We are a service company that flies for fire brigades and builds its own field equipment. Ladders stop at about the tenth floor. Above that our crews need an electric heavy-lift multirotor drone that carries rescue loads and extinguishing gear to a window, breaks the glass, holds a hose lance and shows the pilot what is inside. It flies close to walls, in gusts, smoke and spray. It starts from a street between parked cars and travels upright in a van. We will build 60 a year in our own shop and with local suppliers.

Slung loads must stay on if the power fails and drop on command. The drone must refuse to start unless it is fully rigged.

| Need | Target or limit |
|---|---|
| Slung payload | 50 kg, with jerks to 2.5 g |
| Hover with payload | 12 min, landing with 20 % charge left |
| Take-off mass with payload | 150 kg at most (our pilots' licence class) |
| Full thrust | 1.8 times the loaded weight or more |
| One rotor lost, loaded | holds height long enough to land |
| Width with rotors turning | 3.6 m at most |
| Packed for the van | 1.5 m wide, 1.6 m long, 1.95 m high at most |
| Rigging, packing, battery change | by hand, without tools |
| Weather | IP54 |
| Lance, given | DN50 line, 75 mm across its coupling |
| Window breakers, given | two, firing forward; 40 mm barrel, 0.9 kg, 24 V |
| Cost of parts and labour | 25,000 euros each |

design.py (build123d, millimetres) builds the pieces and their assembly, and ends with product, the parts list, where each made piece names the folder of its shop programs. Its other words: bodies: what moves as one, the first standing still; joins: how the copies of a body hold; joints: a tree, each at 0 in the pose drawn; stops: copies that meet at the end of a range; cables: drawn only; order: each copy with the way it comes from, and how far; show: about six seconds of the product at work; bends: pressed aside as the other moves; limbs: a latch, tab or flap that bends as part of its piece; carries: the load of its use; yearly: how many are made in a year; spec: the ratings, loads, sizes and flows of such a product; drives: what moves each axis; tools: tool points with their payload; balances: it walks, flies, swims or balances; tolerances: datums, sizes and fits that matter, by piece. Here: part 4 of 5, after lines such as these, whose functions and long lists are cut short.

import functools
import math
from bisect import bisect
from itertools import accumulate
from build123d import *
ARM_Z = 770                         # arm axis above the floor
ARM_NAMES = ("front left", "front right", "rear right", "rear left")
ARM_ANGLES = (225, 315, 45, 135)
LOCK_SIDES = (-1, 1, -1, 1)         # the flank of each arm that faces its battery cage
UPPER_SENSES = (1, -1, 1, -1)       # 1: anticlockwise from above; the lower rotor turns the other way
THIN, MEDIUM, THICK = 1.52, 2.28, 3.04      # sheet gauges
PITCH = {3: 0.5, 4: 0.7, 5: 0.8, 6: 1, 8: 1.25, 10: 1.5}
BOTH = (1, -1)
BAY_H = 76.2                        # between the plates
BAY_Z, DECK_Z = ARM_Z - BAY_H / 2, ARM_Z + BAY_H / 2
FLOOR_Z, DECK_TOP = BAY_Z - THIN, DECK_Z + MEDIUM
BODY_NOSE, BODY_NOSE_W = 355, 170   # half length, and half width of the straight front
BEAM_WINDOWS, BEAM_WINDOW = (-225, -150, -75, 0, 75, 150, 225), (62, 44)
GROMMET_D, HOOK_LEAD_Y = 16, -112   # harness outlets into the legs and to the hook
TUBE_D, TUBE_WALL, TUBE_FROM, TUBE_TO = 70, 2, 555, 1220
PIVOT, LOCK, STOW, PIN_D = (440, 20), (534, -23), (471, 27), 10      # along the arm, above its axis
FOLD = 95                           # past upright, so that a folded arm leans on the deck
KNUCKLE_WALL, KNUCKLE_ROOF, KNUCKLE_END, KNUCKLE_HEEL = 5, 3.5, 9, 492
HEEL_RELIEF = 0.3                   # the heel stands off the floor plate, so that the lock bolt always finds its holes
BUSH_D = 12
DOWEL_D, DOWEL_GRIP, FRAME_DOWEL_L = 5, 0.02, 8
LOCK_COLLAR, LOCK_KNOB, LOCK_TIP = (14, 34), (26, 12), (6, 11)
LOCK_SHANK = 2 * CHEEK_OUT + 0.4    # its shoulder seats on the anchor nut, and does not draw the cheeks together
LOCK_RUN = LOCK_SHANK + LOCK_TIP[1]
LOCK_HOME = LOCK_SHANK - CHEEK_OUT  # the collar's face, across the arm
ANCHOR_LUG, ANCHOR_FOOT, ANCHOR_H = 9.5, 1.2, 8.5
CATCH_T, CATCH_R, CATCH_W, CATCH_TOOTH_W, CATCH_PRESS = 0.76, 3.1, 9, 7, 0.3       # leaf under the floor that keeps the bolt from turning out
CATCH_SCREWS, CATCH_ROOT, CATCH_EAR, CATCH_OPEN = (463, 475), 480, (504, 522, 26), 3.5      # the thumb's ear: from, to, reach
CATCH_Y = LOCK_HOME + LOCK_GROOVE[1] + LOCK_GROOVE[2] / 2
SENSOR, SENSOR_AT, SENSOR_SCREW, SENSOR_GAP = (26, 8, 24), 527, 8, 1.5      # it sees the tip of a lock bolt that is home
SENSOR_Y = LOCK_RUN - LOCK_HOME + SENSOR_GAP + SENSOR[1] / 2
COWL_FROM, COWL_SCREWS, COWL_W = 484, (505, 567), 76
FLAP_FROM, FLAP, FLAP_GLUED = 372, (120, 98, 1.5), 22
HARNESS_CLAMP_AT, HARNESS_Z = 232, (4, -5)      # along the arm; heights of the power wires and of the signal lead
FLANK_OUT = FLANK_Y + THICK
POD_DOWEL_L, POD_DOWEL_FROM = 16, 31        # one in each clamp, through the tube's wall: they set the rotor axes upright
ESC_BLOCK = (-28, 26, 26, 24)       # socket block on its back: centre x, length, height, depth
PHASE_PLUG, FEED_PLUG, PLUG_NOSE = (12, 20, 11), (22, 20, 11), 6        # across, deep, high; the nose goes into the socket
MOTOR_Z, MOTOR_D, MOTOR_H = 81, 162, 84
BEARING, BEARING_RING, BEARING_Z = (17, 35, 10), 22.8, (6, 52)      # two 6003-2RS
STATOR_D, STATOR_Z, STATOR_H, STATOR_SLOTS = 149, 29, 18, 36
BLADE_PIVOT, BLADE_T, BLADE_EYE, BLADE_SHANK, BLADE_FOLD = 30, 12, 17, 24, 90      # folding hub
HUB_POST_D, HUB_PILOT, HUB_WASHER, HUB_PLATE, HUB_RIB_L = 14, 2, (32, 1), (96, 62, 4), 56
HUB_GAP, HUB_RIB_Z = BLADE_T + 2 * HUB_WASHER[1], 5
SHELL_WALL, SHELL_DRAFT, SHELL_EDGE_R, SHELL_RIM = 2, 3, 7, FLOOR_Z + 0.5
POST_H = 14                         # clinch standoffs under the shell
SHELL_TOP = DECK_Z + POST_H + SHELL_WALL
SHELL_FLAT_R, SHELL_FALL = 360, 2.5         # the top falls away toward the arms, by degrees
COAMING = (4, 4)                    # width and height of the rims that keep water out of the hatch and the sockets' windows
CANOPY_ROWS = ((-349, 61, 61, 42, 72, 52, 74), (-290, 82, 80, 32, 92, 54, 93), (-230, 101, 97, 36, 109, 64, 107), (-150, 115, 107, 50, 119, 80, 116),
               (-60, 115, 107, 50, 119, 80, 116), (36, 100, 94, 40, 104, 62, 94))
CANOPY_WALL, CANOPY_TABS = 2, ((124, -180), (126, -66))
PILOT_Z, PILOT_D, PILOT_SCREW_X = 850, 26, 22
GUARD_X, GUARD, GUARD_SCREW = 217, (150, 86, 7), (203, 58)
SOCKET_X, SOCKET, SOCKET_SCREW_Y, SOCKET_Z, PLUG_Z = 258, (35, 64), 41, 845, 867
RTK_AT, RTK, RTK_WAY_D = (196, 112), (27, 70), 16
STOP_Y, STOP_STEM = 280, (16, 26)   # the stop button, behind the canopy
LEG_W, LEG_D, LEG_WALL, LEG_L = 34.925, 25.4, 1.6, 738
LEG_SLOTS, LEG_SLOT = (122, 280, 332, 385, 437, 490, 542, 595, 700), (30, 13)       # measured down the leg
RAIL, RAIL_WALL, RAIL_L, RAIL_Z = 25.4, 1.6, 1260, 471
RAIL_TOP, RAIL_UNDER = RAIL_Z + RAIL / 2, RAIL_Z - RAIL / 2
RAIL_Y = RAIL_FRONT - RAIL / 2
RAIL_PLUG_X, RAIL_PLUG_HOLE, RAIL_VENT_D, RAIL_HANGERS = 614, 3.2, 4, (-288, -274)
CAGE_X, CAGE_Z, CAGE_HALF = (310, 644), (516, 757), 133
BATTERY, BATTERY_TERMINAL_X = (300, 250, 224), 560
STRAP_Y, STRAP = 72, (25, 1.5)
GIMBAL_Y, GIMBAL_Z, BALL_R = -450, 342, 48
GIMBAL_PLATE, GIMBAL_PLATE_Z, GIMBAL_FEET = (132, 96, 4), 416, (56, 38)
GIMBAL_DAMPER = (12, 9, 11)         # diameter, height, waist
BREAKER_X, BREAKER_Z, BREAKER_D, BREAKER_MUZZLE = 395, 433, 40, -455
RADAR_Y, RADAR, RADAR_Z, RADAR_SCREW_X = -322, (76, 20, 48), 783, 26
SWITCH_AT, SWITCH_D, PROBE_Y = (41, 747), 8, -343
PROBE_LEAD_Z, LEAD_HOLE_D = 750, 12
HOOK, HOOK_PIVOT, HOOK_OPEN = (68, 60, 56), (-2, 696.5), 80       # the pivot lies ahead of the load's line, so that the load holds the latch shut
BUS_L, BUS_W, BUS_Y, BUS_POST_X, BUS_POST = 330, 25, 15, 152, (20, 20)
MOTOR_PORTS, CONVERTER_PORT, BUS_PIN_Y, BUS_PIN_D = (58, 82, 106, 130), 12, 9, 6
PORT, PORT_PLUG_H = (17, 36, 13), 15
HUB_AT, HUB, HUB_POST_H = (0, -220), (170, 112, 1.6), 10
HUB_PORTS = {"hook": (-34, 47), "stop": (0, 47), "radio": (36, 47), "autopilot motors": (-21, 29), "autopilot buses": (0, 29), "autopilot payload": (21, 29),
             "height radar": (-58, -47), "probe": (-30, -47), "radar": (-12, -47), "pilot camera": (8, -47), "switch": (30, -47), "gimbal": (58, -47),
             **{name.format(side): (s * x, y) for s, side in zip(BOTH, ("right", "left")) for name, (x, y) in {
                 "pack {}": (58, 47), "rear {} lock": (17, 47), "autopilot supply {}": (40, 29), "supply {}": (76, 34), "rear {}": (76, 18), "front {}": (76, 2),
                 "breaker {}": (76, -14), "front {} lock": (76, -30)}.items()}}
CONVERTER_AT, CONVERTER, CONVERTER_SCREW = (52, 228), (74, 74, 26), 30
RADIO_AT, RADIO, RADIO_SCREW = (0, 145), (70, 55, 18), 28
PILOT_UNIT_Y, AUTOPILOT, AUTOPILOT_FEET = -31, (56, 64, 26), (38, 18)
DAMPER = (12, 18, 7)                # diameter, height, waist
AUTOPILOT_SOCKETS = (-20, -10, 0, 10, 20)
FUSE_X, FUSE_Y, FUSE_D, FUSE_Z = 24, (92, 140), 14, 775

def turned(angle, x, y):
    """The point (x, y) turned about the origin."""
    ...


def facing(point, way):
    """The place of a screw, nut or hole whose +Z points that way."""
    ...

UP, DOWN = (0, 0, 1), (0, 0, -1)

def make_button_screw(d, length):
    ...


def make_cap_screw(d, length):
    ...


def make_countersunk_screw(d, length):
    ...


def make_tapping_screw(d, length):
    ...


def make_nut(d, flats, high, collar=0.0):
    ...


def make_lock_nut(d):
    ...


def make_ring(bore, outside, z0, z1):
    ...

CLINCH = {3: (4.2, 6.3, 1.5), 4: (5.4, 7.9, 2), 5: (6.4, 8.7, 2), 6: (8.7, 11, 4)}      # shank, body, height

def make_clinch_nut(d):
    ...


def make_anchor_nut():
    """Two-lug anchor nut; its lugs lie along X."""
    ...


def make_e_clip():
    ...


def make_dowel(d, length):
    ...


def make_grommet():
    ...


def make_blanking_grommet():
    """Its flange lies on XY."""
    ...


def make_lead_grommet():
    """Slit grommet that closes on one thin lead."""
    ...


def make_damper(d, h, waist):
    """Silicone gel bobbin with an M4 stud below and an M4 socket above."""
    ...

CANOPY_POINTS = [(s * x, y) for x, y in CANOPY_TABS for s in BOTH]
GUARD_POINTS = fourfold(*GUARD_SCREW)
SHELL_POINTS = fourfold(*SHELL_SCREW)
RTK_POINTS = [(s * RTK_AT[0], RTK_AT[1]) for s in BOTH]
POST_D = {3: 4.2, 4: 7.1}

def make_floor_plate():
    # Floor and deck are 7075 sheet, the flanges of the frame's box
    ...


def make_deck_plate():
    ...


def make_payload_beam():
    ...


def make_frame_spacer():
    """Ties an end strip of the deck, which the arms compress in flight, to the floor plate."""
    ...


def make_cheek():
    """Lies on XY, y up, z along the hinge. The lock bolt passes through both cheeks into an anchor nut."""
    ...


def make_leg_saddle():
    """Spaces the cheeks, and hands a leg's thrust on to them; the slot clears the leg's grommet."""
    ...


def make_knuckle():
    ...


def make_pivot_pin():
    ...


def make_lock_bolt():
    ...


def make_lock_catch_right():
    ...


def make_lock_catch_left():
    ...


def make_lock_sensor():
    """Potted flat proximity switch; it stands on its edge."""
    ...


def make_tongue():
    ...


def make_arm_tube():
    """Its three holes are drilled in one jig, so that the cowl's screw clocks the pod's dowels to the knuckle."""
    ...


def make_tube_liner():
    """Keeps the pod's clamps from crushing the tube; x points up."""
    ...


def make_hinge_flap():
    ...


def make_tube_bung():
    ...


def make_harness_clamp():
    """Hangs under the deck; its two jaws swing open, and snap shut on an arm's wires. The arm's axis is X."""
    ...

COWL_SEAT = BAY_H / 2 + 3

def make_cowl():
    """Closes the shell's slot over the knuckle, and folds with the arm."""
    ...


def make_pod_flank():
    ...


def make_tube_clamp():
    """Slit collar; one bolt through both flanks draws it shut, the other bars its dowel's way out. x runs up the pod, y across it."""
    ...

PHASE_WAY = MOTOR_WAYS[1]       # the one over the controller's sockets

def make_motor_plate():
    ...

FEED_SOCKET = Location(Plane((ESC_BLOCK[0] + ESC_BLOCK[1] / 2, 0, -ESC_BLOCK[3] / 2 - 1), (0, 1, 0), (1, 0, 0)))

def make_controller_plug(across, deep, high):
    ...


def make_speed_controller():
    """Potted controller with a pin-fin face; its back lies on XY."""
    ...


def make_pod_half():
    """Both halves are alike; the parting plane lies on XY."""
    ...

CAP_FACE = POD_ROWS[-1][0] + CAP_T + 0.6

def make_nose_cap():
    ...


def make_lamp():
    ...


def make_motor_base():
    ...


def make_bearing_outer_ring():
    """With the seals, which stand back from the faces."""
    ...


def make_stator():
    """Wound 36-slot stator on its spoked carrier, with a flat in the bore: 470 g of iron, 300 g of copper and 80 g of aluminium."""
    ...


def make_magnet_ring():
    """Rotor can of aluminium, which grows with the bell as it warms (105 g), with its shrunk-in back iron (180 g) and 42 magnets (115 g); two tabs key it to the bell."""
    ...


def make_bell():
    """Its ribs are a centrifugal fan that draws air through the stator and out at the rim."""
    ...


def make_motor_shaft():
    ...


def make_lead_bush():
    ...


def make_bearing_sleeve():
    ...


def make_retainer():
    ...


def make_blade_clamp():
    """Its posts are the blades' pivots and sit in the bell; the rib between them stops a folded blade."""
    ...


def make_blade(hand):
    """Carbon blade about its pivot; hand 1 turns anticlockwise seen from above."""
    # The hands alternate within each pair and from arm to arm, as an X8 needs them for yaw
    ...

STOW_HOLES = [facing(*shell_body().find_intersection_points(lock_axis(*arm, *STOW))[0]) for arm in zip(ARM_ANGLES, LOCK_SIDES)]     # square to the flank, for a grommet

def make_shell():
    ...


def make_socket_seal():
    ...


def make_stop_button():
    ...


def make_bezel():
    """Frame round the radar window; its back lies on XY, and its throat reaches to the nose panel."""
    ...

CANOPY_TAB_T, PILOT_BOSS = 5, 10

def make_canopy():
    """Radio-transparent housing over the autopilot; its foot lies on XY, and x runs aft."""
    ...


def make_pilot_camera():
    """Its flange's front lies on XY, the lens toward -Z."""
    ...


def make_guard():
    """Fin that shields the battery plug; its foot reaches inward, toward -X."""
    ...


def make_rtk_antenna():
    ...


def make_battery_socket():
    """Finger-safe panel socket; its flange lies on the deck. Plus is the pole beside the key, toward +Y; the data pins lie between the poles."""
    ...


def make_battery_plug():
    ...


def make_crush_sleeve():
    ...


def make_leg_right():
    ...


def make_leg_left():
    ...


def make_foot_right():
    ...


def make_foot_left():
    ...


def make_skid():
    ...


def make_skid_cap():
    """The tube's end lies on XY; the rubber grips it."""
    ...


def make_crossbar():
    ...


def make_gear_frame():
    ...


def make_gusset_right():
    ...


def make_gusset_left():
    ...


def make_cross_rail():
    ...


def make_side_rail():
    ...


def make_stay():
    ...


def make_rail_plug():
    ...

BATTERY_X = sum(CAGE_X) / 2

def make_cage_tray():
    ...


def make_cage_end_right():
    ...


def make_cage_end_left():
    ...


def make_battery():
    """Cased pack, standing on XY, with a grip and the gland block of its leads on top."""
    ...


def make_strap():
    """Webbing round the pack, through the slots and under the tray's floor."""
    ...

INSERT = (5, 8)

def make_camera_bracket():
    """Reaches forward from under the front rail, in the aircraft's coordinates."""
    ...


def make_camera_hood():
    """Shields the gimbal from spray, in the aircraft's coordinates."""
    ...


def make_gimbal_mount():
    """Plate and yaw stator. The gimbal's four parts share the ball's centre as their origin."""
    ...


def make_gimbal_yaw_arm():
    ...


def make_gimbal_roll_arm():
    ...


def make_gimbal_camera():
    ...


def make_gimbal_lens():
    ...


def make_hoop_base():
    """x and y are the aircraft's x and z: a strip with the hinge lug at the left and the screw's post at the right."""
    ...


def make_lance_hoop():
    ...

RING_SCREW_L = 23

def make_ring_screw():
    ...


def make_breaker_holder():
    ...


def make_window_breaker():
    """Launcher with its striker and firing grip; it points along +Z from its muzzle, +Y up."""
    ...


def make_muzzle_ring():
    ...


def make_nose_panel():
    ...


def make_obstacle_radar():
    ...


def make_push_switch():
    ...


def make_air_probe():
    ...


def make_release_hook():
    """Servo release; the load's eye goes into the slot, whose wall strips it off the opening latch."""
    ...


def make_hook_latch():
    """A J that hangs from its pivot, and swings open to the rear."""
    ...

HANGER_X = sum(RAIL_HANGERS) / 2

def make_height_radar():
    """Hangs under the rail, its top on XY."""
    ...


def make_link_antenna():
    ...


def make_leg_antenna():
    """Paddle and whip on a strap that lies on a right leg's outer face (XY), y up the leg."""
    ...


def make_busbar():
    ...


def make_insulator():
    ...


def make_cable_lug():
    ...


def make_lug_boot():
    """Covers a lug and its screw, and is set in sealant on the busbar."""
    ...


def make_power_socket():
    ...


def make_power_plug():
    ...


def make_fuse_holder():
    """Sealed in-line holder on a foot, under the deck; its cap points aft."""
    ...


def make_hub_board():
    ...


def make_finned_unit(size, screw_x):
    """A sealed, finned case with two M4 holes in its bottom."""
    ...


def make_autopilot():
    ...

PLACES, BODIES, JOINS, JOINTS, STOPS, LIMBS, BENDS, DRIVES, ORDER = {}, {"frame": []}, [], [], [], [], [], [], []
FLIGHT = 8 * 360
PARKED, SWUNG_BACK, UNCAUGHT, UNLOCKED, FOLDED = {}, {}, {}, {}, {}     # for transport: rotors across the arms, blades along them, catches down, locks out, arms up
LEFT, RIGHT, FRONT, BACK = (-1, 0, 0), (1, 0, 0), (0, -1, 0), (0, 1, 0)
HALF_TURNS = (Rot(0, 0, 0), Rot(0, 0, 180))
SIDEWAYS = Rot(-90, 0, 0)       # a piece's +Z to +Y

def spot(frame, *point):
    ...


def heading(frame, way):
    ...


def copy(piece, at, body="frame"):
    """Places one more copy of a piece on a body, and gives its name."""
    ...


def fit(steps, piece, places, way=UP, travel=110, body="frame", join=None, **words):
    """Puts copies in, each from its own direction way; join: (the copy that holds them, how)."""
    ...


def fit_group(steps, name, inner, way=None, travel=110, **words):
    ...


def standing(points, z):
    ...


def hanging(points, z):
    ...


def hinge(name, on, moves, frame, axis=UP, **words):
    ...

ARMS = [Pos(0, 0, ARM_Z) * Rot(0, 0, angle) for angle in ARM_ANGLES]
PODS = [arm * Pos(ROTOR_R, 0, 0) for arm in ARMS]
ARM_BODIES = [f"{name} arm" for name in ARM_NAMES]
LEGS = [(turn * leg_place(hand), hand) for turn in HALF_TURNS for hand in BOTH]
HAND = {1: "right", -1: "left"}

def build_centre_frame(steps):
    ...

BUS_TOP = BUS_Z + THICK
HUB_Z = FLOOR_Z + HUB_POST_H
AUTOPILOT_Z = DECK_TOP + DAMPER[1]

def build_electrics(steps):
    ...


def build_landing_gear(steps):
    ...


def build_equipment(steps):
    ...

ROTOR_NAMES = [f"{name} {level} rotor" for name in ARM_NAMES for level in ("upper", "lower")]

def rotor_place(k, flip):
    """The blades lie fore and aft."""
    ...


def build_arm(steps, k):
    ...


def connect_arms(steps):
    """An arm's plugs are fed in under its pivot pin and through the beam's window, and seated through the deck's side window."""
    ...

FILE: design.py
DROOP = round(math.degrees(HEEL_RELIEF / (TUBE_FROM - PIVOT[0])), 2)

def build_covers(steps):
    shell = fit(inner := [], "Shell", Pos())
    fit(inner, "Bezel", Pos(0, -BODY_NOSE, FLOOR_Z) * Rot(90 - SHELL_DRAFT, 0, 0), travel=20, join=(shell, "glue"))
    fit(inner, "RTK antenna", standing(RTK_POINTS, SHELL_TOP), travel=20)
    fit(inner, "Thin nut M12", hanging(RTK_POINTS, SHELL_TOP - SHELL_WALL), travel=15)
    fit(inner, "Stop button", Pos(0, STOP_Y, SHELL_TOP), travel=35)
    fit(inner, "Thin nut M16", facing((0, STOP_Y, SHELL_TOP - SHELL_WALL), DOWN), travel=30)
    fit(inner, "Socket seal", [Pos(s * SOCKET_X, 0, SHELL_TOP + COAMING[1]) for s in BOTH], travel=10, join=(shell, "glue"))
    fit(inner, "Blanking grommet", STOW_HOLES, travel=15, join=(shell, "press"))      # popped in
    fit_group(steps, "shell", inner, UP, 140)
    fit(steps, "Guard", [turn * Pos(GUARD_X, 0, SHELL_TOP) for turn in HALF_TURNS], travel=20)
    camera = Pos(0, CANOPY_ROWS[0][0] + CANOPY_WALL + PILOT_BOSS, PILOT_Z) * SIDEWAYS
    fit(inner := [], "Canopy", Pos(0, 0, SHELL_TOP) * Rot(0, 0, 90))
    inner.append({"put": [copy("Pilot camera", camera)], "path": [[0, 60, 0], [0, 0, -60]]})
    fit(inner, "Tapping screw 2.9", [camera * Pos(s * PILOT_SCREW_X, 0, 2) for s in BOTH], travel=25)
    fit_group(steps, "canopy", inner, UP, 60)
    fit(steps, "Screw M4x12", standing(CANOPY_POINTS + GUARD_POINTS, SHELL_TOP + CANOPY_TAB_T), travel=20)
    fit(steps, "Screw M4x10", standing(SHELL_POINTS, SHELL_TOP), travel=20)
    for k, (arm, body, side, name) in enumerate(zip(ARMS, ARM_BODIES, LOCK_SIDES, ARM_NAMES)):
        fit(steps, "Cowl", arm, travel=50, body=body)
        fit(steps, "Cap screw M3x12", [arm * Pos(x, 0, COWL_SEAT) for x in COWL_SCREWS], travel=25, body=body)
        roof = arm * Pos(SHELL_FLAT_R, 0, SHELL_TOP - ARM_Z) * Rot(0, SHELL_FALL, 0) * Pos(FLAP_FROM - SHELL_FLAT_R, 0, 0)
        flap = fit(steps, "Hinge flap", roof, travel=20, join=(shell, "glue"))
        LIMBS.append({"name": f"{name} flap", "of": flap, "box": [[FLAP_GLUED, -FLAP[1], -1], [FLAP[0] + 1, FLAP[1], FLAP[2] + 1]],
                      "at": spot(roof, FLAP_GLUED, 0, FLAP[2]), "axis": heading(roof, FRONT), "range": [0, FOLD]})
        lock, out = arm * facing((LOCK[0], side * LOCK_HOME, LOCK[1]), (0, side, 0)), round(360 * (LOCK_RUN + 22) / PITCH[LOCK_TIP[0]])
        lock_bolt = fit(steps, "Lock bolt", lock, travel=LOCK_RUN + 22, body=f"{name} lock")
        leaf = arm * Pos(0, side * CATCH_Y, FLOOR_Z - CATCH_T - ARM_Z)
        catch = fit(steps, f"Lock catch {HAND[side]}", leaf, DOWN, 20)
        fit(steps, "Screw M3x8", [leaf * at for at in hanging([(r, 0) for r in CATCH_SCREWS], 0)], travel=12)
        LIMBS.append({"name": f"{name} catch", "of": catch, "box": [[CATCH_ROOT, -CATCH_EAR[2] - 1, -1], [LOCK[0] + 2, CATCH_EAR[2] + 1, 15]],
                      "at": spot(leaf, CATCH_ROOT, 0, 0), "axis": heading(leaf, BACK), "range": [0, CATCH_OPEN]})
        BENDS.append([catch, lock_bolt])
        UNCAUGHT[f"{name} catch"] = CATCH_OPEN
        JOINTS.append({"name": f"{name} lock", "type": "screw", "on": "frame", "moves": f"{name} lock", "at": spot(lock, 0, 0, 0), "axis": heading(lock, UP),
                       "pitch": PITCH[LOCK_TIP[0]], "range": [0, out], "comes_out": True, "after": {f"{name} catch": CATCH_OPEN}})
        # A folded arm leans on the deck; the same bolt, screwed into the stow holes, then bars its way back. Only the bolt's flight place is a joint
        hinge(f"{name} fold", "frame", body, arm * Pos(PIVOT[0], 0, PIVOT[1]), FRONT, range=[-DROOP, FOLD], after={f"{name} catch": CATCH_OPEN, f"{name} lock": out, f"{name} flap": FOLD})
        UNLOCKED[f"{name} lock"], UNLOCKED[f"{name} flap"], FOLDED[f"{name} fold"] = out, FOLD, FOLD
        STOPS.extend({"joint": f"{name} fold", "at": at, "between": [f"Knuckle-{k + 1}", plate]} for at, plate in ((-DROOP, "Floor plate-1"), (FOLD, "Deck plate-1")))


def build_propeller(steps, k, flip):
    rotor, hub = ROTOR_NAMES[2 * k + flip], rotor_place(k, flip) * Pos(0, 0, MOTOR_H)
    hand, posts = UPPER_SENSES[k] * (1 - 2 * flip), [hub * Pos(s * BLADE_PIVOT, 0, 0) for s in BOTH]
    clamp = fit(inner := [], "Blade clamp", hub, body=rotor)
    fit(inner, "Blade washer", [at * Pos(0, 0, HUB_GAP - HUB_WASHER[1]) for at in posts], DOWN, 25, rotor)
    blades, PARKED[rotor] = [], FLIGHT + hand * ARM_ANGLES[k] % 180
    for j, turn in enumerate(HALF_TURNS):
        pivot = posts[j] * Pos(0, 0, HUB_GAP / 2) * turn * Rot(180 * flip, 0, 0)
        body = f"{rotor} blade {j + 1}"
        SWUNG_BACK[body] = (ARM_ANGLES[k] + 270 - hand * PARKED[rotor] - 180 * j) % 360 - 180
        blades.append((copy("Blade anticlockwise" if hand > 0 else "Blade clockwise", pivot, body), body, pivot))
    inner.append({"put": [blade for blade, _, _ in blades], "from": heading(hub, DOWN), "travel": 40})
    for (blade, body, pivot), washer in zip(blades, fit(inner, "Blade washer", posts, DOWN, 25, rotor)):
        # The washers are picked in steps of 0.05 for a light drag; in flight, centrifugal force holds the blade out
        hinge(body, rotor, body, pivot, range=[-BLADE_FOLD, BLADE_FOLD], holds_by=[washer, blade])
        STOPS.extend({"joint": body, "at": s * BLADE_FOLD, "between": [blade, clamp]} for s in BOTH)
    fit_group(steps, f"{rotor} propeller", inner, heading(hub, UP), 40)
    fit(steps, "Screw M8x30", [at * Pos(0, 0, HUB_GAP + HUB_PLATE[2]) for at in posts], travel=35, body=rotor)


BATTERY_Z = CAGE_Z[0] + THIN


def build_batteries(steps):
    for k, turn in enumerate(HALF_TURNS):
        straps = [turn * Pos(BATTERY_X, s * STRAP_Y, BATTERY_Z) for s in BOTH]
        fit(steps, "Clinch nut M5", straps, travel=8, join=(f"Cage tray-{k + 1}", "press"))
        pack = fit(steps, "Battery", turn * Pos(BATTERY_X, 0, BATTERY_Z), travel=330)
        for at in straps:
            steps.append({"put": [strap := copy("Strap", at)], "in_place": "threaded"})
            JOINS.append([strap, pack, "tie"])      # drawn tight and closed by hook and loop
        under = [at * facing((0, 0, -THIN - STRAP[1]), DOWN) for at in straps]
        fit(steps, "Washer M5", under, travel=12)
        fit(steps, "Screw M5x8", [at * Pos(0, 0, 1) for at in under], travel=12)
        fit(steps, "Battery plug", Pos(BOTH[k] * SOCKET_X, 0, SOCKET_Z), travel=30, join=(f"Battery socket-{k + 1}", "press"))      # plugged in and held by its sprung contacts


for build in (build_centre_frame, build_electrics, build_landing_gear, build_equipment):
    build(ORDER)
for k in range(4):
    build_arm(ORDER, k)
connect_arms(ORDER)
build_covers(ORDER)
for k in range(4):
    for flip in (0, 1):
        build_propeller(ORDER, k, flip)
build_batteries(ORDER)


# ================================================================ harness
RED, BLUE, DARK, SLATE = "#c01818 plastic", "#2048b0 plastic", "black rubber", "#7a7d82 plastic"


def lay(d, points, body="frame"):
    """A cable's way along straight runs through the points, each corner rounded at a little over three diameters."""
    points = [Vector(*p) for p in points]
    ways = [(b - a).normalized() for a, b in zip(points, points[1:])]
    through = [(points[0], ways[0])]
    for corner, a, b in zip(points[1:], ways, ways[1:]):
        back = 3.2 * d * math.tan(math.radians(a.get_angle(b)) / 2)
        through += [(corner - a * back, a), (corner + b * back, b)]
    return [[body, [round(v, 2) for v in at], [round(v, 4) for v in way]] for at, way in [*through, (points[-1], ways[-1])]]


def cable(d, finish, *points, body="frame"):
    CABLES.append({"d": d, "finish": finish, "through": lay(d, points, body)})


def within(frame, *points):
    return [spot(frame, *p) for p in points]


def from_hub(port, z):
    """Out of a socket of the hub board, and up to z."""
    x, y = (centre + offset for centre, offset in zip(HUB_AT, HUB_PORTS[port]))
    return (x, y, HUB_Z + HUB[2]), (x, y, z)


def down_the_leg(k, across, depth, to=LEG_SLOTS[2]):
    """Through the grommet into a leg, past its bolts, and out of the slot under the rail."""
    leg, top = LEGS[k][0], 0.24 * across
    return within(leg, (top, 0.5 * depth, 26), (top, 0.5 * depth, -10), (across, depth, -40), (across, depth, 50 - to), (top, depth - 4, 24 - to), (top, 26 + depth, -14 - to + depth))


PLUG_MID = BUS_TOP + PORT[2] + PORT_PLUG_H / 2
LOOP, LOOP_END = ((254, 0), (292, 26), (334, -8), (376, 24), (420, -2)), 548       # along an arm, and rise: these waves give the 25 mm that the fold draws
FEED_X, PHASE_Z = ESC_BLOCK[0] + ESC_BLOCK[1] / 2 + FEED_PLUG[2], -ESC_BLOCK[2] / 2 - PHASE_PLUG[2]      # the backs of a controller's plugs
PLUG_Y = FLANK_OUT + FEED_SOCKET.position.Z
POWER_Y, SIGNAL_Y, CENTRE_LANE_Z = PLUG_Y + 5, PLUG_Y - 6, 788


def through_arm(k, d, finish, start, lane, height, end):
    """From the centre frame under the pivot pin and along the tube to a terminal; end: points in the pod."""
    arm = ARMS[k]
    inside = lay(d, [*start, *within(arm, (HARNESS_CLAMP_AT - 16, lane, height), *[(r, lane, height + rise) for r, rise in LOOP])])
    outside = lay(d, [*within(arm, (LOOP_END, lane, height - 5), (LOOP_END + 24, lane, height), (TUBE_TO - 30, lane, height)), *end], ARM_BODIES[k])
    CABLES.append({"d": d, "finish": finish, "through": inside + outside})


def wire_arm(k):
    """Every lead in the pod makes a loop, which lets its controller be drawn out by 60 mm to be unplugged."""
    sx, sy = (math.copysign(1, v) for v in turned(ARM_ANGLES[k], 1, 0))
    arm, pod, body, outward = ARMS[k], PODS[k], ARM_BODIES[k], -sx * sy     # outward: the arm's side that faces the cage
    for flip, side in enumerate((pod, pod * Rot(180, 0, 0))):
        hand = 1 - 2 * flip
        outer = hand == outward
        plug, window = MOTOR_PORTS[(sy > 0) + 2 * outer], BEAM_WINDOWS[4] + (12 if outer else -12)
        for j, finish in enumerate((RED, DARK)):
            shift, lane, low, pole = (7 * j - 3.5) * (1 if outer else -1), 3.5 + 7 * j, -21 - 15 * j, 6 - 11 * j
            stagger = shift * (plug - window) / 100
            start = [(sx * (x + shift), sy * y, PLUG_MID) for x, y in ((plug, PORT[1] / 2), (plug, 30 + stagger), (window, 64 + stagger), (window, 96 - shift * 0.4))]
            start += within(arm, (190, hand * lane, PLUG_MID - ARM_Z))
            loop = within(side, (-72, lane, hand * HARNESS_Z[0]), (-10, lane, low), (52, lane, low), (52, POWER_Y, pole), (FEED_X, POWER_Y, pole))
            through_arm(k, 6, finish, start, hand * lane, HARNESS_Z[0], loop)
        for j, (turn, finish) in enumerate(zip((270, 30, 150), (RED, BLUE, DARK))):
            (dx, dy), lane = turned(turn, 3.3, 0), PLUG_Y + 6 * (j - 1)
            x, y = PHASE_WAY[0] + dx, PHASE_WAY[1] + dy
            cable(5.5, finish, *within(side, (ESC_BLOCK[0], lane, PHASE_Z), (ESC_BLOCK[0], lane, PHASE_Z - 18), (-65, lane, PHASE_Z - 18), (-65, lane, 16 + 3 * j), (x, y, 38 + 4 * j),
                                       (x, y, MOTOR_Z + STATOR_Z)), body=body)
    sensor = within(arm, (380, -LOCK_SIDES[k] * SENSOR_Y, 0), *[(r, -LOCK_SIDES[k] * SENSOR_Y, (SENSOR[2] - BAY_H) / 2) for r in (480, SENSOR_AT - SENSOR[0] / 2)])
    if sy < 0:
        start = [*from_hub(ARM_NAMES[k], 786), (sx * 108, -176, 770), *within(arm, (200, 0, HARNESS_Z[1]))]
        cable(3, DARK, *from_hub(f"{ARM_NAMES[k]} lock", 776), *sensor)
    else:
        start = [*from_hub(ARM_NAMES[k], 784), (sx * 116, -176, 753), (sx * 208, -108, 753), (sx * 208, 104, 753), (sx * 166, 104, 758), *within(arm, (196, 0, HARNESS_Z[1]))]
        cable(3, DARK, *from_hub(f"{ARM_NAMES[k]} lock", CENTRE_LANE_Z), (sx * 8, -120, CENTRE_LANE_Z), (sx * 8, 160, CENTRE_LANE_Z), (sx * 100, 250, 776), *sensor)
    through_arm(k, 4, SLATE, start, 0, HARNESS_Z[1], within(pod, (-80, -4, -7), (28, -4, -7), (28, SIGNAL_Y, -7), (FEED_X, SIGNAL_Y, -7)))
    cable(4, SLATE, *within(pod, (FEED_X, SIGNAL_Y, 0), (40, SIGNAL_Y, 0), (40, -SIGNAL_Y, 0), (FEED_X, -SIGNAL_Y, 0)), body=body)
    cable(3, DARK, *within(pod, (FEED_X, SIGNAL_Y, 7), (22, SIGNAL_Y, 7), (22, -10, 7), (42, -10, 7), (66, 0, 0), (CAP_FACE - 21, 0, 0)), body=body)


def wire_side(s):
    """Battery, converter, window breaker and GNSS antenna of the right (1) or left (-1) side."""
    top, lug = BATTERY_Z + BATTERY[2] + 10, BUS_TOP + 7
    for y, finish, lift in ((BUS_Y, RED, -10), (-BUS_Y, DARK, 10)):
        # The packs are alike and stand back to back, so the left one's leads cross on their way to its plug. A pack's data wires run in its minus lead's sleeve
        cable(15, "#262c33 plastic", (s * SOCKET_X, y, PLUG_Z), (s * (SOCKET_X + 20), y, PLUG_Z + 48 + 0.3 * lift), (s * 400, y, 866 + lift), (s * 500, s * y, 804 + lift),
              (s * BATTERY_TERMINAL_X, s * y, top))
        cable(12, finish, (s * (SOCKET_X - 15), y, DECK_TOP - 28), (s * (SOCKET_X - 28), y, DECK_TOP - 28), (s * (BUS_POST_X + 50), y, lug), (s * (BUS_POST_X + 37), y, lug))
    plus, minus, face = s * (CONVERTER_PORT + 3), s * (CONVERTER_PORT - 3), CONVERTER_AT[1] - CONVERTER[1] / 2
    cable(4, RED, (plus, PORT[1] / 2, PLUG_MID), (plus, 40, PLUG_MID), (s * FUSE_X, 64, FUSE_Z), (s * FUSE_X, FUSE_Y[0], FUSE_Z))
    cable(4, RED, (s * FUSE_X, FUSE_Y[1], FUSE_Z), (s * FUSE_X, 150, FUSE_Z), (s * 56, 174, 750), (s * 56, face, 750))
    cable(4, DARK, (minus, PORT[1] / 2, PLUG_MID), (minus, 146, PLUG_MID), (s * 44, 178, 750), (s * 44, face, 750))
    name, (x, y) = HAND[s], CONVERTER_AT
    cable(5, DARK, *from_hub(f"supply {name}", 788), (s * 112, -160, 759), (s * 146, -124, 759), (s * 216, -104, 759), (s * 216, -60, 753), (s * 216, 118, 753), (s * 120, y - 24, 744),
          (s * (x + CONVERTER[0] / 2), y - 24, 744))
    cable(4, SLATE, *from_hub(f"pack {name}", 792), (s * 108, -172, 792), (s * 182, -106, 792), (s * 234, -102, 780), (s * 234, -68, 780), (s * SOCKET_X, -52, 790), (s * SOCKET_X, 2.5 - SOCKET[1] / 2, 790))
    cable(3.5, DARK, *from_hub(f"breaker {name}", 778), (s * 150, -196, 750), (s * 196, -196, 750), *down_the_leg(s < 0, s * 9, -3), (s * 352, -260, BREAKER_Z), (s * (BREAKER_X - BREAKER_D / 2), -230, BREAKER_Z))
    stud, low, high, socket = (s * RTK_AT[0], RTK_AT[1]), SHELL_TOP - 9, AUTOPILOT_Z + 13, s * AUTOPILOT_SOCKETS[3]
    cable(2.5, DARK, (*stud, SHELL_TOP - 11), (*stud, 784), (s * 214, 96, 784), (s * 214, 56, 784), (s * 150, 34, 798), (s * 110, 26, low), (s * 44, 14, low), (s * 30, 14, high), (socket, 14, high),
          (socket, PILOT_UNIT_Y + AUTOPILOT[1] / 2 - 4, high))


def wire_equipment():
    socket_y, socket_z = PILOT_UNIT_Y - AUTOPILOT[1] / 2 + 4, AUTOPILOT_Z + 13
    for port, x in zip(("supply left", "motors", "buses", "payload", "supply right"), AUTOPILOT_SOCKETS):
        cable(4 if "supply" in port else 5.5, SLATE, *from_hub(f"autopilot {port}", socket_z), (x, socket_y - 30, socket_z), (x, socket_y, socket_z))
    radio_y, radio_z = RADIO_AT[1] - RADIO[1] / 2, BAY_Z + 8
    cable(5, SLATE, *from_hub("radio", 782), (14, -124, 760), (0, -70, 754), (0, -40, 741), (0, 40, 741), (0, 66, 754), (0, 92, 754), (0, 108, radio_z), (0, radio_y, radio_z))
    cable(4, DARK, *from_hub("stop", CENTRE_LANE_Z), (0, 170, CENTRE_LANE_Z), (0, 230, 782), (0, STOP_Y, 782), (0, STOP_Y, SHELL_TOP - STOP_STEM[1]))
    cable(4, DARK, *from_hub("hook", 778), (0, HOOK_LEAD_Y, 778), (0, HOOK_LEAD_Y, 708), (0, -HOOK[1] / 2, 708))
    cable(4, SLATE, *from_hub("radar", RADAR_Z), (0, -296, RADAR_Z), (0, RADAR_Y, RADAR_Z))
    cable(2.5, DARK, *from_hub("probe", 773), (0, -288, 773), (0, -288, PROBE_LEAD_Z), (0, PROBE_Y + 4, PROBE_LEAD_Z))
    cable(3, DARK, *from_hub("switch", 775), (SWITCH_AT[0], -286, 775), (SWITCH_AT[0], -286, SWITCH_AT[1]), (SWITCH_AT[0], RADAR_Y + 16, SWITCH_AT[1]))
    cable(3.5, SLATE, *from_hub("pilot camera", PILOT_Z), (0, -290, PILOT_Z), (0, CANOPY_ROWS[0][0] + CANOPY_WALL + PILOT_BOSS + 20, PILOT_Z))
    behind, gimbal_z = -RAIL_Y + RAIL / 2 + 12, GIMBAL_PLATE_Z + 3
    cable(4.5, DARK, *from_hub("gimbal", 784), (140, -268, 752), (215, -278, 750), *down_the_leg(0, -9, 0), (322, behind, 428), (280, behind, RAIL_Z), (36, behind, RAIL_Z), (0, behind, gimbal_z),
          (0, GIMBAL_Y + GIMBAL_PLATE[1] / 2, gimbal_z))
    cable(4, DARK, *from_hub("height radar", 784), (-140, -268, 752), (-215, -278, 750), *down_the_leg(1, 9, 0), (-332, -RAIL_Y, 396), (HANGER_X - 25, -RAIL_Y, 396))
    side = RADIO_AT[0] + RADIO[0] / 2
    for k, s in ((2, -1), (3, 1)):
        way = [(s * side, 160, radio_z), (s * 62, 160, radio_z), (s * 90, 172, 746), (s * 140, 184, 755), (s * 196, 196, 748)]
        if s < 0:
            cable(3, DARK, *way, *down_the_leg(k, 9, 0)[:3], *within(LEGS[k][0], (9, 0, -196), (0, 0, -214), (0, -LEG_D / 2, -230)))
        else:
            cable(3, DARK, *way, *down_the_leg(k, 9, 0), (-HANGER_X + 32, RAIL_Y + 24, 424), (-HANGER_X + 32, RAIL_Y + 9, RAIL_UNDER - 24))
    cable(3, DARK, (side, 135, radio_z), (150, 135, radio_z), (228, 124, 748), (226, 96, 752), (226, -120, 752), (190, -176, 746), (240, -236, 746), *down_the_leg(0, 9, 4)[:3],
          *within(LEGS[0][0], (9, 0, -196), (0, 0, -214), (0, -LEG_D / 2, -230)))


# Rails and what they feed
#   66.6 V, 800 A peak: two 18S packs, 50 mm2 leads, finger-safe sockets, coated busbars. Each pack has its own main switch with precharge, and its fuse.
#       The stop button closes both packs' OFF lines, and so does the radio, past the autopilot: that cuts every drive, and the plugs go in and out dead.
#       The packs come on 15 s after the button is let out; the motors turn only when armed by radio.
#       Each of the 8 motors: a keyed plug, two 8 AWG wires through its arm, its own 150 A controller with short-circuit cut-off, three 10 AWG phase leads; 100 A peak.
#       Each of the 2 converters: a keyed plug, a 10 A fuse and two 4 mm wires, 3.5 A.
#   12 V for the autopilot, twice: from each converter by a fuse, a diode, a hold-up capacitor and a regulator of its own. Nothing else hangs on them.
#   24 V, 6 A: either converter, through diodes on the hub board. Each behind its own fuse: gimbal 0.7 A, radio 0.4 A, hook servo 1 A, lock sensors, 12 V step-down, window breakers 0.9 A each.
#       The breakers' supply runs through the arming switch, then an arming transistor and a firing transistor, both off at start-up and fully on at 3.3 V.
#   12 V, 1 A: step-down on the hub board. Each behind its own fuse: both radars, pilot camera. The lamps take 12 V from the upper controllers.
#   Throttle: a pulse line from the autopilot to each controller. The motor CAN, 250 kbit/s and terminated at its star point, brings their data and is the fallback.
#   Payload CAN, apart from it: gimbal, radars, and each pack's current, cell voltages and temperature. The radio has a serial line of its own.
#   The four lock sensors lie in series: the autopilot does not arm unless every lock bolt is home. A pulse line goes to the hook, the air probe to an analogue input,
#       coaxial leads to the five antennas. The motors are sensorless and have no brakes.
CABLES = []
for k in range(4):
    wire_arm(k)
for s in BOTH:
    wire_side(s)
wire_equipment()


def copies(piece, shape):
    return [at * shape for at in PLACES[piece]]


if __name__ == "__main__":
    assembly = Compound(children=[
        *copies("Floor plate", make_floor_plate()),  # Floor plate
        *copies("Board standoff", make_ring(3, POST_D[3], 0, HUB_POST_H)),  # Board standoff
        *copies("Grommet", make_grommet()),  # Grommet
        *copies("Leg saddle", make_leg_saddle()),  # Leg saddle
        *copies("Cheek", make_cheek()),  # Cheek
        *copies("Frame dowel", make_dowel(DOWEL_D, FRAME_DOWEL_L)),  # Frame dowel
        *copies("Anchor nut", make_anchor_nut()),  # Anchor nut
        *copies("Lock sensor", make_lock_sensor()),  # Lock sensor
        *copies("Tongue", make_tongue()),  # Tongue
        *copies("Gear frame", make_gear_frame()),  # Gear frame
        *copies("Frame spacer", make_frame_spacer()),  # Frame spacer
        *copies("Payload beam", make_payload_beam()),  # Payload beam
        *copies("Release hook", make_release_hook()),  # Release hook
        *copies("Hook latch", make_hook_latch()),  # Hook latch
        *copies("Insulator", make_insulator()),  # Insulator
        *copies("Busbar", make_busbar()),  # Busbar
        *copies("Power socket", make_power_socket()),  # Power socket
        *copies("Cable lug", make_cable_lug()),  # Cable lug
        *copies("Conical washer", make_ring(6.4, 14, 0, 1.5)),  # Conical washer
        *copies("Lug boot", make_lug_boot()),  # Lug boot
        *copies("Power plug", make_power_plug()),  # Power plug
        *copies("Converter", make_finned_unit(CONVERTER, CONVERTER_SCREW)),  # Converter
        *copies("Radio", make_finned_unit(RADIO, RADIO_SCREW)),  # Radio
        *copies("Hub board", make_hub_board()),  # Hub board
        *copies("Air probe", make_air_probe()),  # Air probe
        *copies("Nose panel", make_nose_panel()),  # Nose panel
        *copies("Lead grommet", make_lead_grommet()),  # Lead grommet
        *copies("Obstacle radar", make_obstacle_radar()),  # Obstacle radar
        *copies("Arming switch", make_push_switch()),  # Arming switch
        *copies("Deck plate", make_deck_plate()),  # Deck plate
        *copies("Shell standoff", make_ring(4, POST_D[4], 0, POST_H)),  # Shell standoff
        *copies("Battery socket", make_battery_socket()),  # Battery socket
        *copies("Damper", make_damper(*DAMPER)),  # Damper
        *copies("Harness clamp", make_harness_clamp()),  # Harness clamp
        *copies("Fuse holder", make_fuse_holder()),  # Fuse holder
        *copies("Autopilot", make_autopilot()),  # Autopilot
        *copies("Skid", make_skid()),  # Skid
        *copies("Foot right", make_foot_right()),  # Foot right
        *copies("Leg right", make_leg_right()),  # Leg right
        *copies("Crush sleeve", make_crush_sleeve()),  # Crush sleeve
        *copies("Skid cap", make_skid_cap()),  # Skid cap
        *copies("Foot left", make_foot_left()),  # Foot left
        *copies("Leg left", make_leg_left()),  # Leg left
        *copies("Cross rail", make_cross_rail()),  # Cross rail
        *copies("Side rail", make_side_rail()),  # Side rail
        *copies("Stay", make_stay()),  # Stay
        *copies("Rail plug", make_rail_plug()),  # Rail plug
        *copies("Gusset right", make_gusset_right()),  # Gusset right
        *copies("Gusset left", make_gusset_left()),  # Gusset left
        *copies("Crossbar", make_crossbar()),  # Crossbar
        *copies("Leg antenna", make_leg_antenna()),  # Leg antenna
        *copies("Cage tray", make_cage_tray()),  # Cage tray
        *copies("Cage end right", make_cage_end_right()),  # Cage end right
        *copies("Cage end left", make_cage_end_left()),  # Cage end left
        *copies("Camera bracket", make_camera_bracket()),  # Camera bracket
        *copies("Insert M4", make_ring(4, INSERT[0], -INSERT[1], 0)),  # Insert M4
        *copies("Camera hood", make_camera_hood()),  # Camera hood
        *copies("Gimbal damper", make_damper(*GIMBAL_DAMPER)),  # Gimbal damper
        *copies("Hoop base", make_hoop_base()),  # Hoop base
        *copies("Lance hoop", make_lance_hoop()),  # Lance hoop
        *copies("Hoop pin", make_dowel(4, 18)),  # Hoop pin
        *copies("Ring screw", make_ring_screw()),  # Ring screw
        *copies("Gimbal mount", make_gimbal_mount()),  # Gimbal mount
        *copies("Gimbal yaw arm", make_gimbal_yaw_arm()),  # Gimbal yaw arm
        *copies("Gimbal roll arm", make_gimbal_roll_arm()),  # Gimbal roll arm
        *copies("Gimbal camera", make_gimbal_camera()),  # Gimbal camera
        *copies("Gimbal lens", make_gimbal_lens()),  # Gimbal lens
        *copies("Breaker holder", make_breaker_holder()),  # Breaker holder
        *copies("Window breaker", make_window_breaker()),  # Window breaker
        *copies("Muzzle ring", make_muzzle_ring()),  # Muzzle ring
        *copies("Height radar", make_height_radar()),  # Height radar
        *copies("Link antenna", make_link_antenna()),  # Link antenna
        *copies("Knuckle", make_knuckle()),  # Knuckle
        *copies("Pivot bush", make_ring(PIN_D, BUSH_D, -KNUCKLE_WALL, 0)),  # Pivot bush
        *copies("Tube bung", make_tube_bung()),  # Tube bung
        *copies("Arm tube", make_arm_tube()),  # Arm tube
        *copies("Tube liner", make_tube_liner()),  # Tube liner
        *copies("Tube clamp", make_tube_clamp()),  # Tube clamp
        *copies("Pod dowel", make_dowel(DOWEL_D, POD_DOWEL_L)),  # Pod dowel
        *copies("Pod flank", make_pod_flank()),  # Pod flank
        *copies("Speed controller", make_speed_controller()),  # Speed controller
        *copies("Phase plug", make_controller_plug(*PHASE_PLUG)),  # Phase plug
        *copies("Feed plug", make_controller_plug(*FEED_PLUG)),  # Feed plug
        *copies("Motor base", make_motor_base()),  # Motor base
        *copies("Bearing outer ring", make_bearing_outer_ring()),  # Bearing outer ring
        *copies("Bearing inner ring", make_ring(BEARING[0], BEARING_RING, 0, BEARING[2])),  # Bearing inner ring
        *copies("Bearing sleeve", make_bearing_sleeve()),  # Bearing sleeve
        *copies("Stator", make_stator()),  # Stator
        *copies("Bell", make_bell()),  # Bell
        *copies("Motor shaft", make_motor_shaft()),  # Motor shaft
        *copies("Magnet ring", make_magnet_ring()),  # Magnet ring
        *copies("Retainer", make_retainer()),  # Retainer
        *copies("Motor plate", make_motor_plate()),  # Motor plate
        *copies("Lead bush", make_lead_bush()),  # Lead bush
        *copies("Pod half", make_pod_half()),  # Pod half
        *copies("Nose cap", make_nose_cap()),  # Nose cap
        *copies("Green lamp", make_lamp()),  # Green lamp
        *copies("Pivot pin", make_pivot_pin()),  # Pivot pin
        *copies("E-clip", make_e_clip()),  # E-clip
        *copies("Red lamp", make_lamp()),  # Red lamp
        *copies("Shell", make_shell()),  # Shell
        *copies("Bezel", make_bezel()),  # Bezel
        *copies("RTK antenna", make_rtk_antenna()),  # RTK antenna
        *copies("Stop button", make_stop_button()),  # Stop button
        *copies("Socket seal", make_socket_seal()),  # Socket seal
        *copies("Blanking grommet", make_blanking_grommet()),  # Blanking grommet
        *copies("Guard", make_guard()),  # Guard
        *copies("Canopy", make_canopy()),  # Canopy
        *copies("Pilot camera", make_pilot_camera()),  # Pilot camera
        *copies("Cowl", make_cowl()),  # Cowl
        *copies("Hinge flap", make_hinge_flap()),  # Hinge flap
        *copies("Lock bolt", make_lock_bolt()),  # Lock bolt
        *copies("Lock catch right", make_lock_catch_right()),  # Lock catch right
        *copies("Lock catch left", make_lock_catch_left()),  # Lock catch left
        *copies("Blade clamp", make_blade_clamp()),  # Blade clamp
        *copies("Blade washer", make_ring(HUB_POST_D + 0.2, HUB_WASHER[0], 0, HUB_WASHER[1])),  # Blade washer
        *copies("Blade anticlockwise", make_blade(1)),  # Blade anticlockwise
        *copies("Blade clockwise", make_blade(-1)),  # Blade clockwise
        *copies("Battery", make_battery()),  # Battery
        *copies("Strap", make_strap()),  # Strap
        *copies("Washer M5", make_ring(5.3, 10, 0, 1)),  # Washer M5
        *copies("Battery plug", make_battery_plug()),  # Battery plug
        *copies("Cap screw M3x12", make_cap_screw(3, 12)),  # Cap screw M3x12
        *copies("Cap screw M3x16", make_cap_screw(3, 16)),  # Cap screw M3x16
        *copies("Cap screw M3x6", make_cap_screw(3, 6)),  # Cap screw M3x6
        *copies("Cap screw M4x16", make_cap_screw(4, 16)),  # Cap screw M4x16
        *copies("Cap screw M5x20", make_cap_screw(5, 20)),  # Cap screw M5x20
        *copies("Cap screw M5x90", make_cap_screw(5, 90)),  # Cap screw M5x90
        *copies("Cap screw M6x20", make_cap_screw(6, 20)),  # Cap screw M6x20
        *copies("Clinch nut M3", make_clinch_nut(3)),  # Clinch nut M3
        *copies("Clinch nut M4", make_clinch_nut(4)),  # Clinch nut M4
        *copies("Clinch nut M5", make_clinch_nut(5)),  # Clinch nut M5
        *copies("Clinch nut M6", make_clinch_nut(6)),  # Clinch nut M6

        *copies("Countersunk screw M4x40", make_countersunk_screw(4, 40)),  # Countersunk screw M4x40
        *copies("Lock nut M4", make_lock_nut(4)),  # Lock nut M4
        *copies("Lock nut M5", make_lock_nut(5)),  # Lock nut M5
        *copies("Nut M3", make_nut(3, 5.5, 2.4)),  # Nut M3
        *copies("Screw M3x8", make_button_screw(3, 8)),  # Screw M3x8
        *copies("Screw M4x10", make_button_screw(4, 10)),  # Screw M4x10
        *copies("Screw M4x12", make_button_screw(4, 12)),  # Screw M4x12
        *copies("Screw M4x25", make_button_screw(4, 25)),  # Screw M4x25
        *copies("Screw M4x8", make_button_screw(4, 8)),  # Screw M4x8
        *copies("Screw M5x12", make_button_screw(5, 12)),  # Screw M5x12
        *copies("Screw M5x16", make_button_screw(5, 16)),  # Screw M5x16
        *copies("Screw M5x25", make_button_screw(5, 25)),  # Screw M5x25
        *copies("Screw M5x35", make_button_screw(5, 35)),  # Screw M5x35
        *copies("Screw M5x40", make_button_screw(5, 40)),  # Screw M5x40
        *copies("Screw M5x50", make_button_screw(5, 50)),  # Screw M5x50
        *copies("Screw M5x8", make_button_screw(5, 8)),  # Screw M5x8
        *copies("Screw M6x10", make_button_screw(6, 10)),  # Screw M6x10
        *copies("Screw M6x14", make_button_screw(6, 14)),  # Screw M6x14
        *copies("Screw M8x16", make_button_screw(8, 16)),  # Screw M8x16
        *copies("Screw M8x30", make_button_screw(8, 30)),  # Screw M8x30
        *copies("Tapping screw 2.9", make_tapping_screw(2.9, 9.5)),  # Tapping screw 2.9
        *copies("Tapping screw 3.5", make_tapping_screw(3.5, 13)),  # Tapping screw 3.5
        *copies("Thin nut M12", make_nut(12, 18, 6)),  # Thin nut M12
        *copies("Thin nut M16", make_nut(16, 24, 8)),  # Thin nut M16
        *copies("Thin nut M5", make_nut(5, 8, 2.5)),  # Thin nut M5
        *copies("Thin nut M8", make_nut(8, 13, 4)),  # Thin nut M8
    ])


def made(name, material, finish, **words):
    return {name: {"folder": name.lower().replace(" ", "_"), "material": material, "finish": finish, **words}}


def bought(name, what, finish, material, grams, **words):
    return {name: {"bought": what, "finish": finish, "material": material, "grams": grams, **words}}


def thread(d, start, end, male=False, pitch=None):
    return {"male": male, "d": d, "pitch": pitch or PITCH[d], "from": list(start), "to": list(end)}


def damper_threads(high):
    return [thread(4, (0, 0, 0), (0, 0, -10), True), thread(4, (0, 0, high), (0, 0, high - 6))]


AL_SHEET, AL_BAR, AL_STRONG, STAINLESS, PIN_STEEL = "aluminium 5052-H32", "aluminium 6061-T6", "aluminium 7075-T6", "stainless steel 303", "stainless steel 420"
SPRING_STRIP = "stainless spring steel 301"
BLACK, GREY, BRIGHT, POWDER = "#1b1c1e anodised", "#333336 anodised", "aluminium", "#333336 paint"
BLACK_PLASTIC, WHITE_PLASTIC = "#1a1b1d plastic", "#eef1fb plastic"
GIMBAL_UNIT = "gimbal camera with three brushless servo motors, zoom and rangefinder, 24 V 15 W"
MOTOR_UNIT = "frameless outrunner motor 149 x 18, 36N42P, 48 rpm/V, 66.6 V 6500 W: wound stator and magnet can"
HOOK_UNIT = "servo release hook actuator with over-centre latch, working load 55 kg at 2.5 g, 24 V 1 A"
BREAKER_UNIT = "window breaker launcher, electrically fired, 24 V 20 W"
STANDARD = {"Screw": "ISO7380", "Cap screw": "ISO4762", "Countersunk screw": "ISO10642", "Lock nut": "ISO10511", "Nut": "ISO4032", "Washer": "ISO7089"}
FASTENERS = {name: {"bought": f"{STANDARD[kind]} {size}", "finish": "blackened steel", "material": "stainless steel 304"}
             for name in PLACES for kind, _, size in [name.rpartition(" ")] if kind in STANDARD}

product = {
    "name": "Coaxial eight-rotor firefighting drone, 50 kg payload",
    "yearly": 60,
    "pieces": {
        **made("Floor plate", AL_STRONG, GREY), **made("Deck plate", AL_STRONG, BLACK), **made("Payload beam", AL_SHEET, BRIGHT),
        **made("Cheek", AL_STRONG, BLACK), **made("Tube liner", AL_BAR, BRIGHT), **made("Tube bung", "foam", BLACK_PLASTIC), **made("Hinge flap", "rubber EPDM", WHITE_PLASTIC),
        **made("Knuckle", AL_STRONG, BLACK), **made("Pivot pin", PIN_STEEL, "stainless steel"), **made("Tongue", AL_SHEET, BRIGHT), **made("Cowl", "PA12", WHITE_PLASTIC),
        **made("Lock bolt", PIN_STEEL, "stainless steel", threads=[thread(LOCK_TIP[0], (0, 0, -LOCK_RUN), (0, 0, -LOCK_SHANK - 1.5), True)]),
        **made("Pod flank", AL_SHEET, BLACK), **made("Tube clamp", AL_BAR, BLACK), **made("Motor plate", AL_BAR, BLACK),
        **made("Pod half", "PA6-GF30", BLACK_PLASTIC), **made("Nose cap", "PA12", BLACK_PLASTIC),
        **made("Motor base", AL_BAR, GREY), **made("Bell", AL_BAR, BLACK), **made("Motor shaft", STAINLESS, "stainless steel"),
        **made("Bearing sleeve", AL_STRONG, BRIGHT), **made("Retainer", STAINLESS, "stainless steel"), **made("Blade clamp", AL_STRONG, BLACK),
        **made("Shell", "ASA", WHITE_PLASTIC), **made("Bezel", "ASA", WHITE_PLASTIC), **made("Canopy", "ASA", WHITE_PLASTIC), **made("Guard", "PA12", WHITE_PLASTIC),
        **made("Leg right", AL_BAR, BLACK), **made("Leg left", AL_BAR, BLACK), **made("Foot right", "PA12", BLACK_PLASTIC), **made("Foot left", "PA12", BLACK_PLASTIC),
        **made("Skid", AL_BAR, BRIGHT), **made("Skid cap", "rubber EPDM", "#e3242b plastic"), **made("Crossbar", AL_BAR, GREY), **made("Gear frame", AL_SHEET, GREY),
        **made("Crush sleeve", AL_BAR, BRIGHT), **made("Gusset right", AL_SHEET, GREY), **made("Gusset left", AL_SHEET, GREY),
        **made("Cross rail", AL_BAR, POWDER), **made("Side rail", AL_BAR, POWDER), **made("Stay", AL_BAR, POWDER),
        **made("Cage tray", AL_SHEET, POWDER), **made("Cage end right", AL_SHEET, POWDER), **made("Cage end left", AL_SHEET, POWDER),
        **made("Camera bracket", "ASA", BLACK_PLASTIC), **made("Camera hood", "ASA", BLACK_PLASTIC), **made("Hoop base", AL_BAR, BRIGHT), **made("Lance hoop", AL_BAR, BRIGHT),
        **made("Breaker holder", AL_BAR, BLACK), **made("Nose panel", AL_SHEET, GREY), **made("Busbar", "copper", "#c8571b paint"), **made("Hub board", "FR4", "green plastic"),
        **made("Leg saddle", AL_BAR, BRIGHT), **made("Socket seal", "rubber EPDM", "black rubber"),
        **made("Lock catch right", SPRING_STRIP, "stainless steel", flexible=True), **made("Lock catch left", SPRING_STRIP, "stainless steel", flexible=True),
        **made("Frame spacer", AL_BAR, BRIGHT),

        **bought("Arm tube", "roll-wrapped carbon fibre tube 70 x 66, cut to length and drilled", "#17191c plastic", "carbon fibre", 440),
        **bought("Blade anticlockwise", "carbon folding propeller blade 56 x 20 in, CCW", "#77777a plastic", "carbon fibre", 190),
        **bought("Blade clockwise", "carbon folding propeller blade 56 x 20 in, CW", "#77777a plastic", "carbon fibre", 190),
        **bought("Blade washer", "acetal thrust washer 14 x 32 x 1", "black plastic", "acetal (POM)", 0.9),
        **bought("Stator", MOTOR_UNIT, "copper", "copper", 850),
        **bought("Magnet ring", MOTOR_UNIT, "#26272a paint", AL_BAR, 400),
        **bought("Speed controller", "sensorless FOC speed controller, potted, 18S 80 V 150 A, PWM and CAN, with short-circuit cut-off and 12 V lamp output", "#2b2b2c paint", AL_BAR, 380),
        **bought("Phase plug", "three-pole sealed keyed latching plug 100 V 110 A", "#f0b51c plastic", "PA6", 12),
        **bought("Feed plug", "two-pole sealed keyed latching plug 100 V 110 A with signal pins", "black plastic", "PA6", 15),
        **bought("Green lamp", "sealed LED navigation lamp, green, 12 V 2 W", "#10e8c0 plastic", "PC", 12),
        **bought("Red lamp", "sealed LED navigation lamp, red, 12 V 2 W", "#ff1414 plastic", "PC", 12),
        **bought("Pivot bush", "wrapped PTFE-lined bronze bush 10 x 12 x 5", "bronze", "phosphor bronze", 1.3),
        **bought("Battery", "hard-cased lithium battery pack 18S 66.6 V 44 Ah, with protection, fuse, thermistor, solid-state main switch and CAN", "#4a86bd plastic", "PC", 14000),
        **bought("Strap", "webbing strap 25 mm with hook-and-loop closure", "black plastic", "fabric", 28),
        **bought("Battery socket", "sealed finger-safe panel socket 100 V 400 A with four data pins", "black plastic", "PA6-GF30", 120),
        **bought("Battery plug", "sealed keyed plug 100 V 400 A with four data pins", "black plastic", "PA6-GF30", 85),
        **bought("Power socket", "two-pole sealed keyed solder socket 100 V 110 A", "#f0b51c plastic", "PA6", 14),
        **bought("Power plug", "two-pole sealed keyed angled plug 100 V 110 A", "#f0b51c plastic", "PA6", 18),
        **bought("Cable lug", "crimp cable lug 50 mm2 M6", "tin", "copper", 20),
        **bought("Lug boot", "insulating boot for a 50 mm2 cable lug", "black rubber", "silicone", 4),
        **bought("Insulator", "standoff insulator 20 x 20, M6 and M5 inserts", "#a02020 plastic", "bakelite", 14, threads=[thread(6, (0, 0, 20), (0, 0, 11)), thread(5, (0, 0, 0), (0, 0, 8))]),
        **bought("Converter", "sealed DC-DC converter 40-90 V to 24 V 200 W", BRIGHT, AL_BAR, 210, threads=[thread(4, (s * CONVERTER_SCREW, 0, 0), (s * CONVERTER_SCREW, 0, 9)) for s in BOTH]),
        **bought("Radio", "sealed 2.4 GHz control and video radio with two switched outputs, 5 km, 24 V 8 W", "#26272a paint", AL_BAR, 75, threads=[thread(4, (s * RADIO_SCREW, 0, 0), (s * RADIO_SCREW, 0, 9)) for s in BOTH]),
        **bought("Autopilot", "flight controller with three IMUs, barometer, compass, RTK receiver, two CAN ports and two supply inputs, 12 V 5 W", "#8d9094 paint", AL_BAR, 130),
        **bought("RTK antenna", "helical GNSS antenna 27 x 70, M12 stud", "black plastic", "PC", 28, threads=[thread(12, (0, 0, 0), (0, 0, -11), True, 1)]),
        **bought("Pilot camera", "pilot camera module 12 V 2 W", "black plastic", "PC", 30),
        **bought("Obstacle radar", "77 GHz obstacle radar 12 V 2.5 W", "#5d5e69 plastic", "PC", 75, threads=[thread(4, (s * RADAR_SCREW_X, 0, 0), (s * RADAR_SCREW_X, 0, 9)) for s in BOTH]),
        **bought("Height radar", "24 GHz radar altimeter 12 V 2 W", "#333336 plastic", "PC", 110, threads=[thread(4, (x - HANGER_X, 0, 0), (x - HANGER_X, 0, -12)) for x in RAIL_HANGERS]),
        **bought("Link antenna", "2.4 GHz whip antenna on a rail block", "black plastic", "PC", 40, threads=[thread(4, (x - HANGER_X, 0, 0), (x - HANGER_X, 0, -12)) for x in RAIL_HANGERS]),
        **bought("Leg antenna", "2.4 GHz paddle and whip antenna on a strap", "#1d232a plastic", "PC", 75),
        **bought("Air probe", "air temperature probe PT1000, M5", "stainless steel", "stainless steel 304", 8, threads=[thread(5, (0, 0, 0), (0, 0, -10), True)]),
        **bought("Release hook", HOOK_UNIT, "#3b3432 paint", AL_BAR, 430), **bought("Hook latch", HOOK_UNIT, "stainless steel", "stainless steel 304", 41),
        **bought("Gimbal mount", GIMBAL_UNIT, "#4d4745 paint", AL_BAR, 120), **bought("Gimbal yaw arm", GIMBAL_UNIT, "#4d4745 paint", AL_BAR, 90),
        **bought("Gimbal roll arm", GIMBAL_UNIT, BLACK, AL_BAR, 70), **bought("Gimbal camera", GIMBAL_UNIT, BLACK, AL_BAR, 330), **bought("Gimbal lens", GIMBAL_UNIT, "#5578c8 plastic", "glass", 10),
        **bought("Window breaker", BREAKER_UNIT, "#d5161e paint", AL_BAR, 820), **bought("Muzzle ring", BREAKER_UNIT, "#f7d117 paint", AL_BAR, 80),
        **bought("Ring screw", "ring screw M6 x 23 with locking patch", "stainless steel", "stainless steel 304", 20, threads=[thread(6, (0, 0, 0), (0, 0, -RING_SCREW_L), True)]),
        **bought("Arming switch", "sealed latching push button switch M8, 24 V 2 A", "black plastic", "PA6", 5, threads=[thread(8, (0, 0, 0), (0, 0, -10), True, 0.75)]),
        **bought("Stop button", "sealed latching emergency stop button M16, two poles, 24 V 1 A", "#d5161e plastic", "PA6", 20, threads=[thread(STOP_STEM[0], (0, 0, 0), (0, 0, -13), True, 1)]),
        **bought("Lock sensor", "sealed flat inductive proximity sensor 26 x 24 x 8, range 3 mm, 24 V 10 mA", "black plastic", "PA6", 10,
                 threads=[thread(3, (s * SENSOR_SCREW, 0, 0), (s * SENSOR_SCREW, 0, 8)) for s in BOTH]),
        # On their dampers the autopilot rings at 20 Hz and the gimbal at 16 Hz, under the rotors' 29 Hz and the blades' 58 Hz
        **bought("Damper", "silicone gel vibration damper 12 x 18, 0.5 N/mm, M4 male and female", "#7fb2d9 plastic", "silicone", 5, threads=damper_threads(DAMPER[1])),
        **bought("Gimbal damper", "captive silicone gel vibration damper 12 x 9, 1.5 N/mm, M4 male and female", "black rubber", "silicone", 5, threads=damper_threads(GIMBAL_DAMPER[1])),
        **bought("Lead grommet", "slit grommet 12 x 2.5", "black rubber", "rubber EPDM", 0.8),
        **bought("Grommet", "grommet 16 x 11", "black rubber", "rubber EPDM", 1.5),
        **bought("Blanking grommet", "blanking grommet for a 17 mm hole", WHITE_PLASTIC, "rubber EPDM", 1.2),
        **bought("Harness clamp", "hinged cable clamp on a post, M4", "black plastic", "PA6", 9, threads=[thread(4, (0, 0, BAY_H / 2), (0, 0, BAY_H / 2 - 11))]),
        **bought("Fuse holder", "sealed in-line fuse holder with a 10 A 125 V DC fuse", "black plastic", "PA6", 22, threads=[thread(4, (0, FUSE_Y[0] + 8, DECK_Z), (0, FUSE_Y[0] + 8, DECK_Z - 11))]),
        **bought("Anchor nut", "two-lug anchor nut M6, free-running", "stainless steel", "stainless steel 304", 5, threads=[thread(LOCK_TIP[0], (0, 0, 2.2), (0, 0, ANCHOR_H))]),
        **bought("Conical washer", "conical spring washer DIN 6796 M6, pressed flat", "zinc steel", "spring steel", 1.4),
        **bought("Lead bush", "rubber grommet sleeve 14 x 12 x 20", "black rubber", "silicone", 1),
        **bought("Rail plug", "end plug for 25.4 square tube", "black plastic", "PA6", 9),
        "Bearing outer ring": {"bought": "BEARING 6003"}, "Bearing inner ring": {"bought": "BEARING 6003"},
        "E-clip": {"bought": "DIN6799 8"}, "Hoop pin": {"bought": "ISO2338 4x18"}, "Frame dowel": {"bought": "ISO2338 5x8"}, "Pod dowel": {"bought": "ISO2338 5x16"},
        # Nuts and standoffs are of the hardened kind, which clinches in 7075
        **{f"Clinch nut M{d}": {"bought": f"CLINCH M{d}"} for d in CLINCH},
        "Board standoff": {"bought": "STANDOFF M3x10"}, "Shell standoff": {"bought": "STANDOFF M4x14"}, "Insert M4": {"bought": "INSERT M4x8"},
        "Thin nut M5": {"bought": "ISO4035 M5"}, "Thin nut M8": {"bought": "ISO4035 M8x0.75"}, "Thin nut M12": {"bought": "ISO4035 M12x1"}, "Thin nut M16": {"bought": "ISO4035 M16x1"},
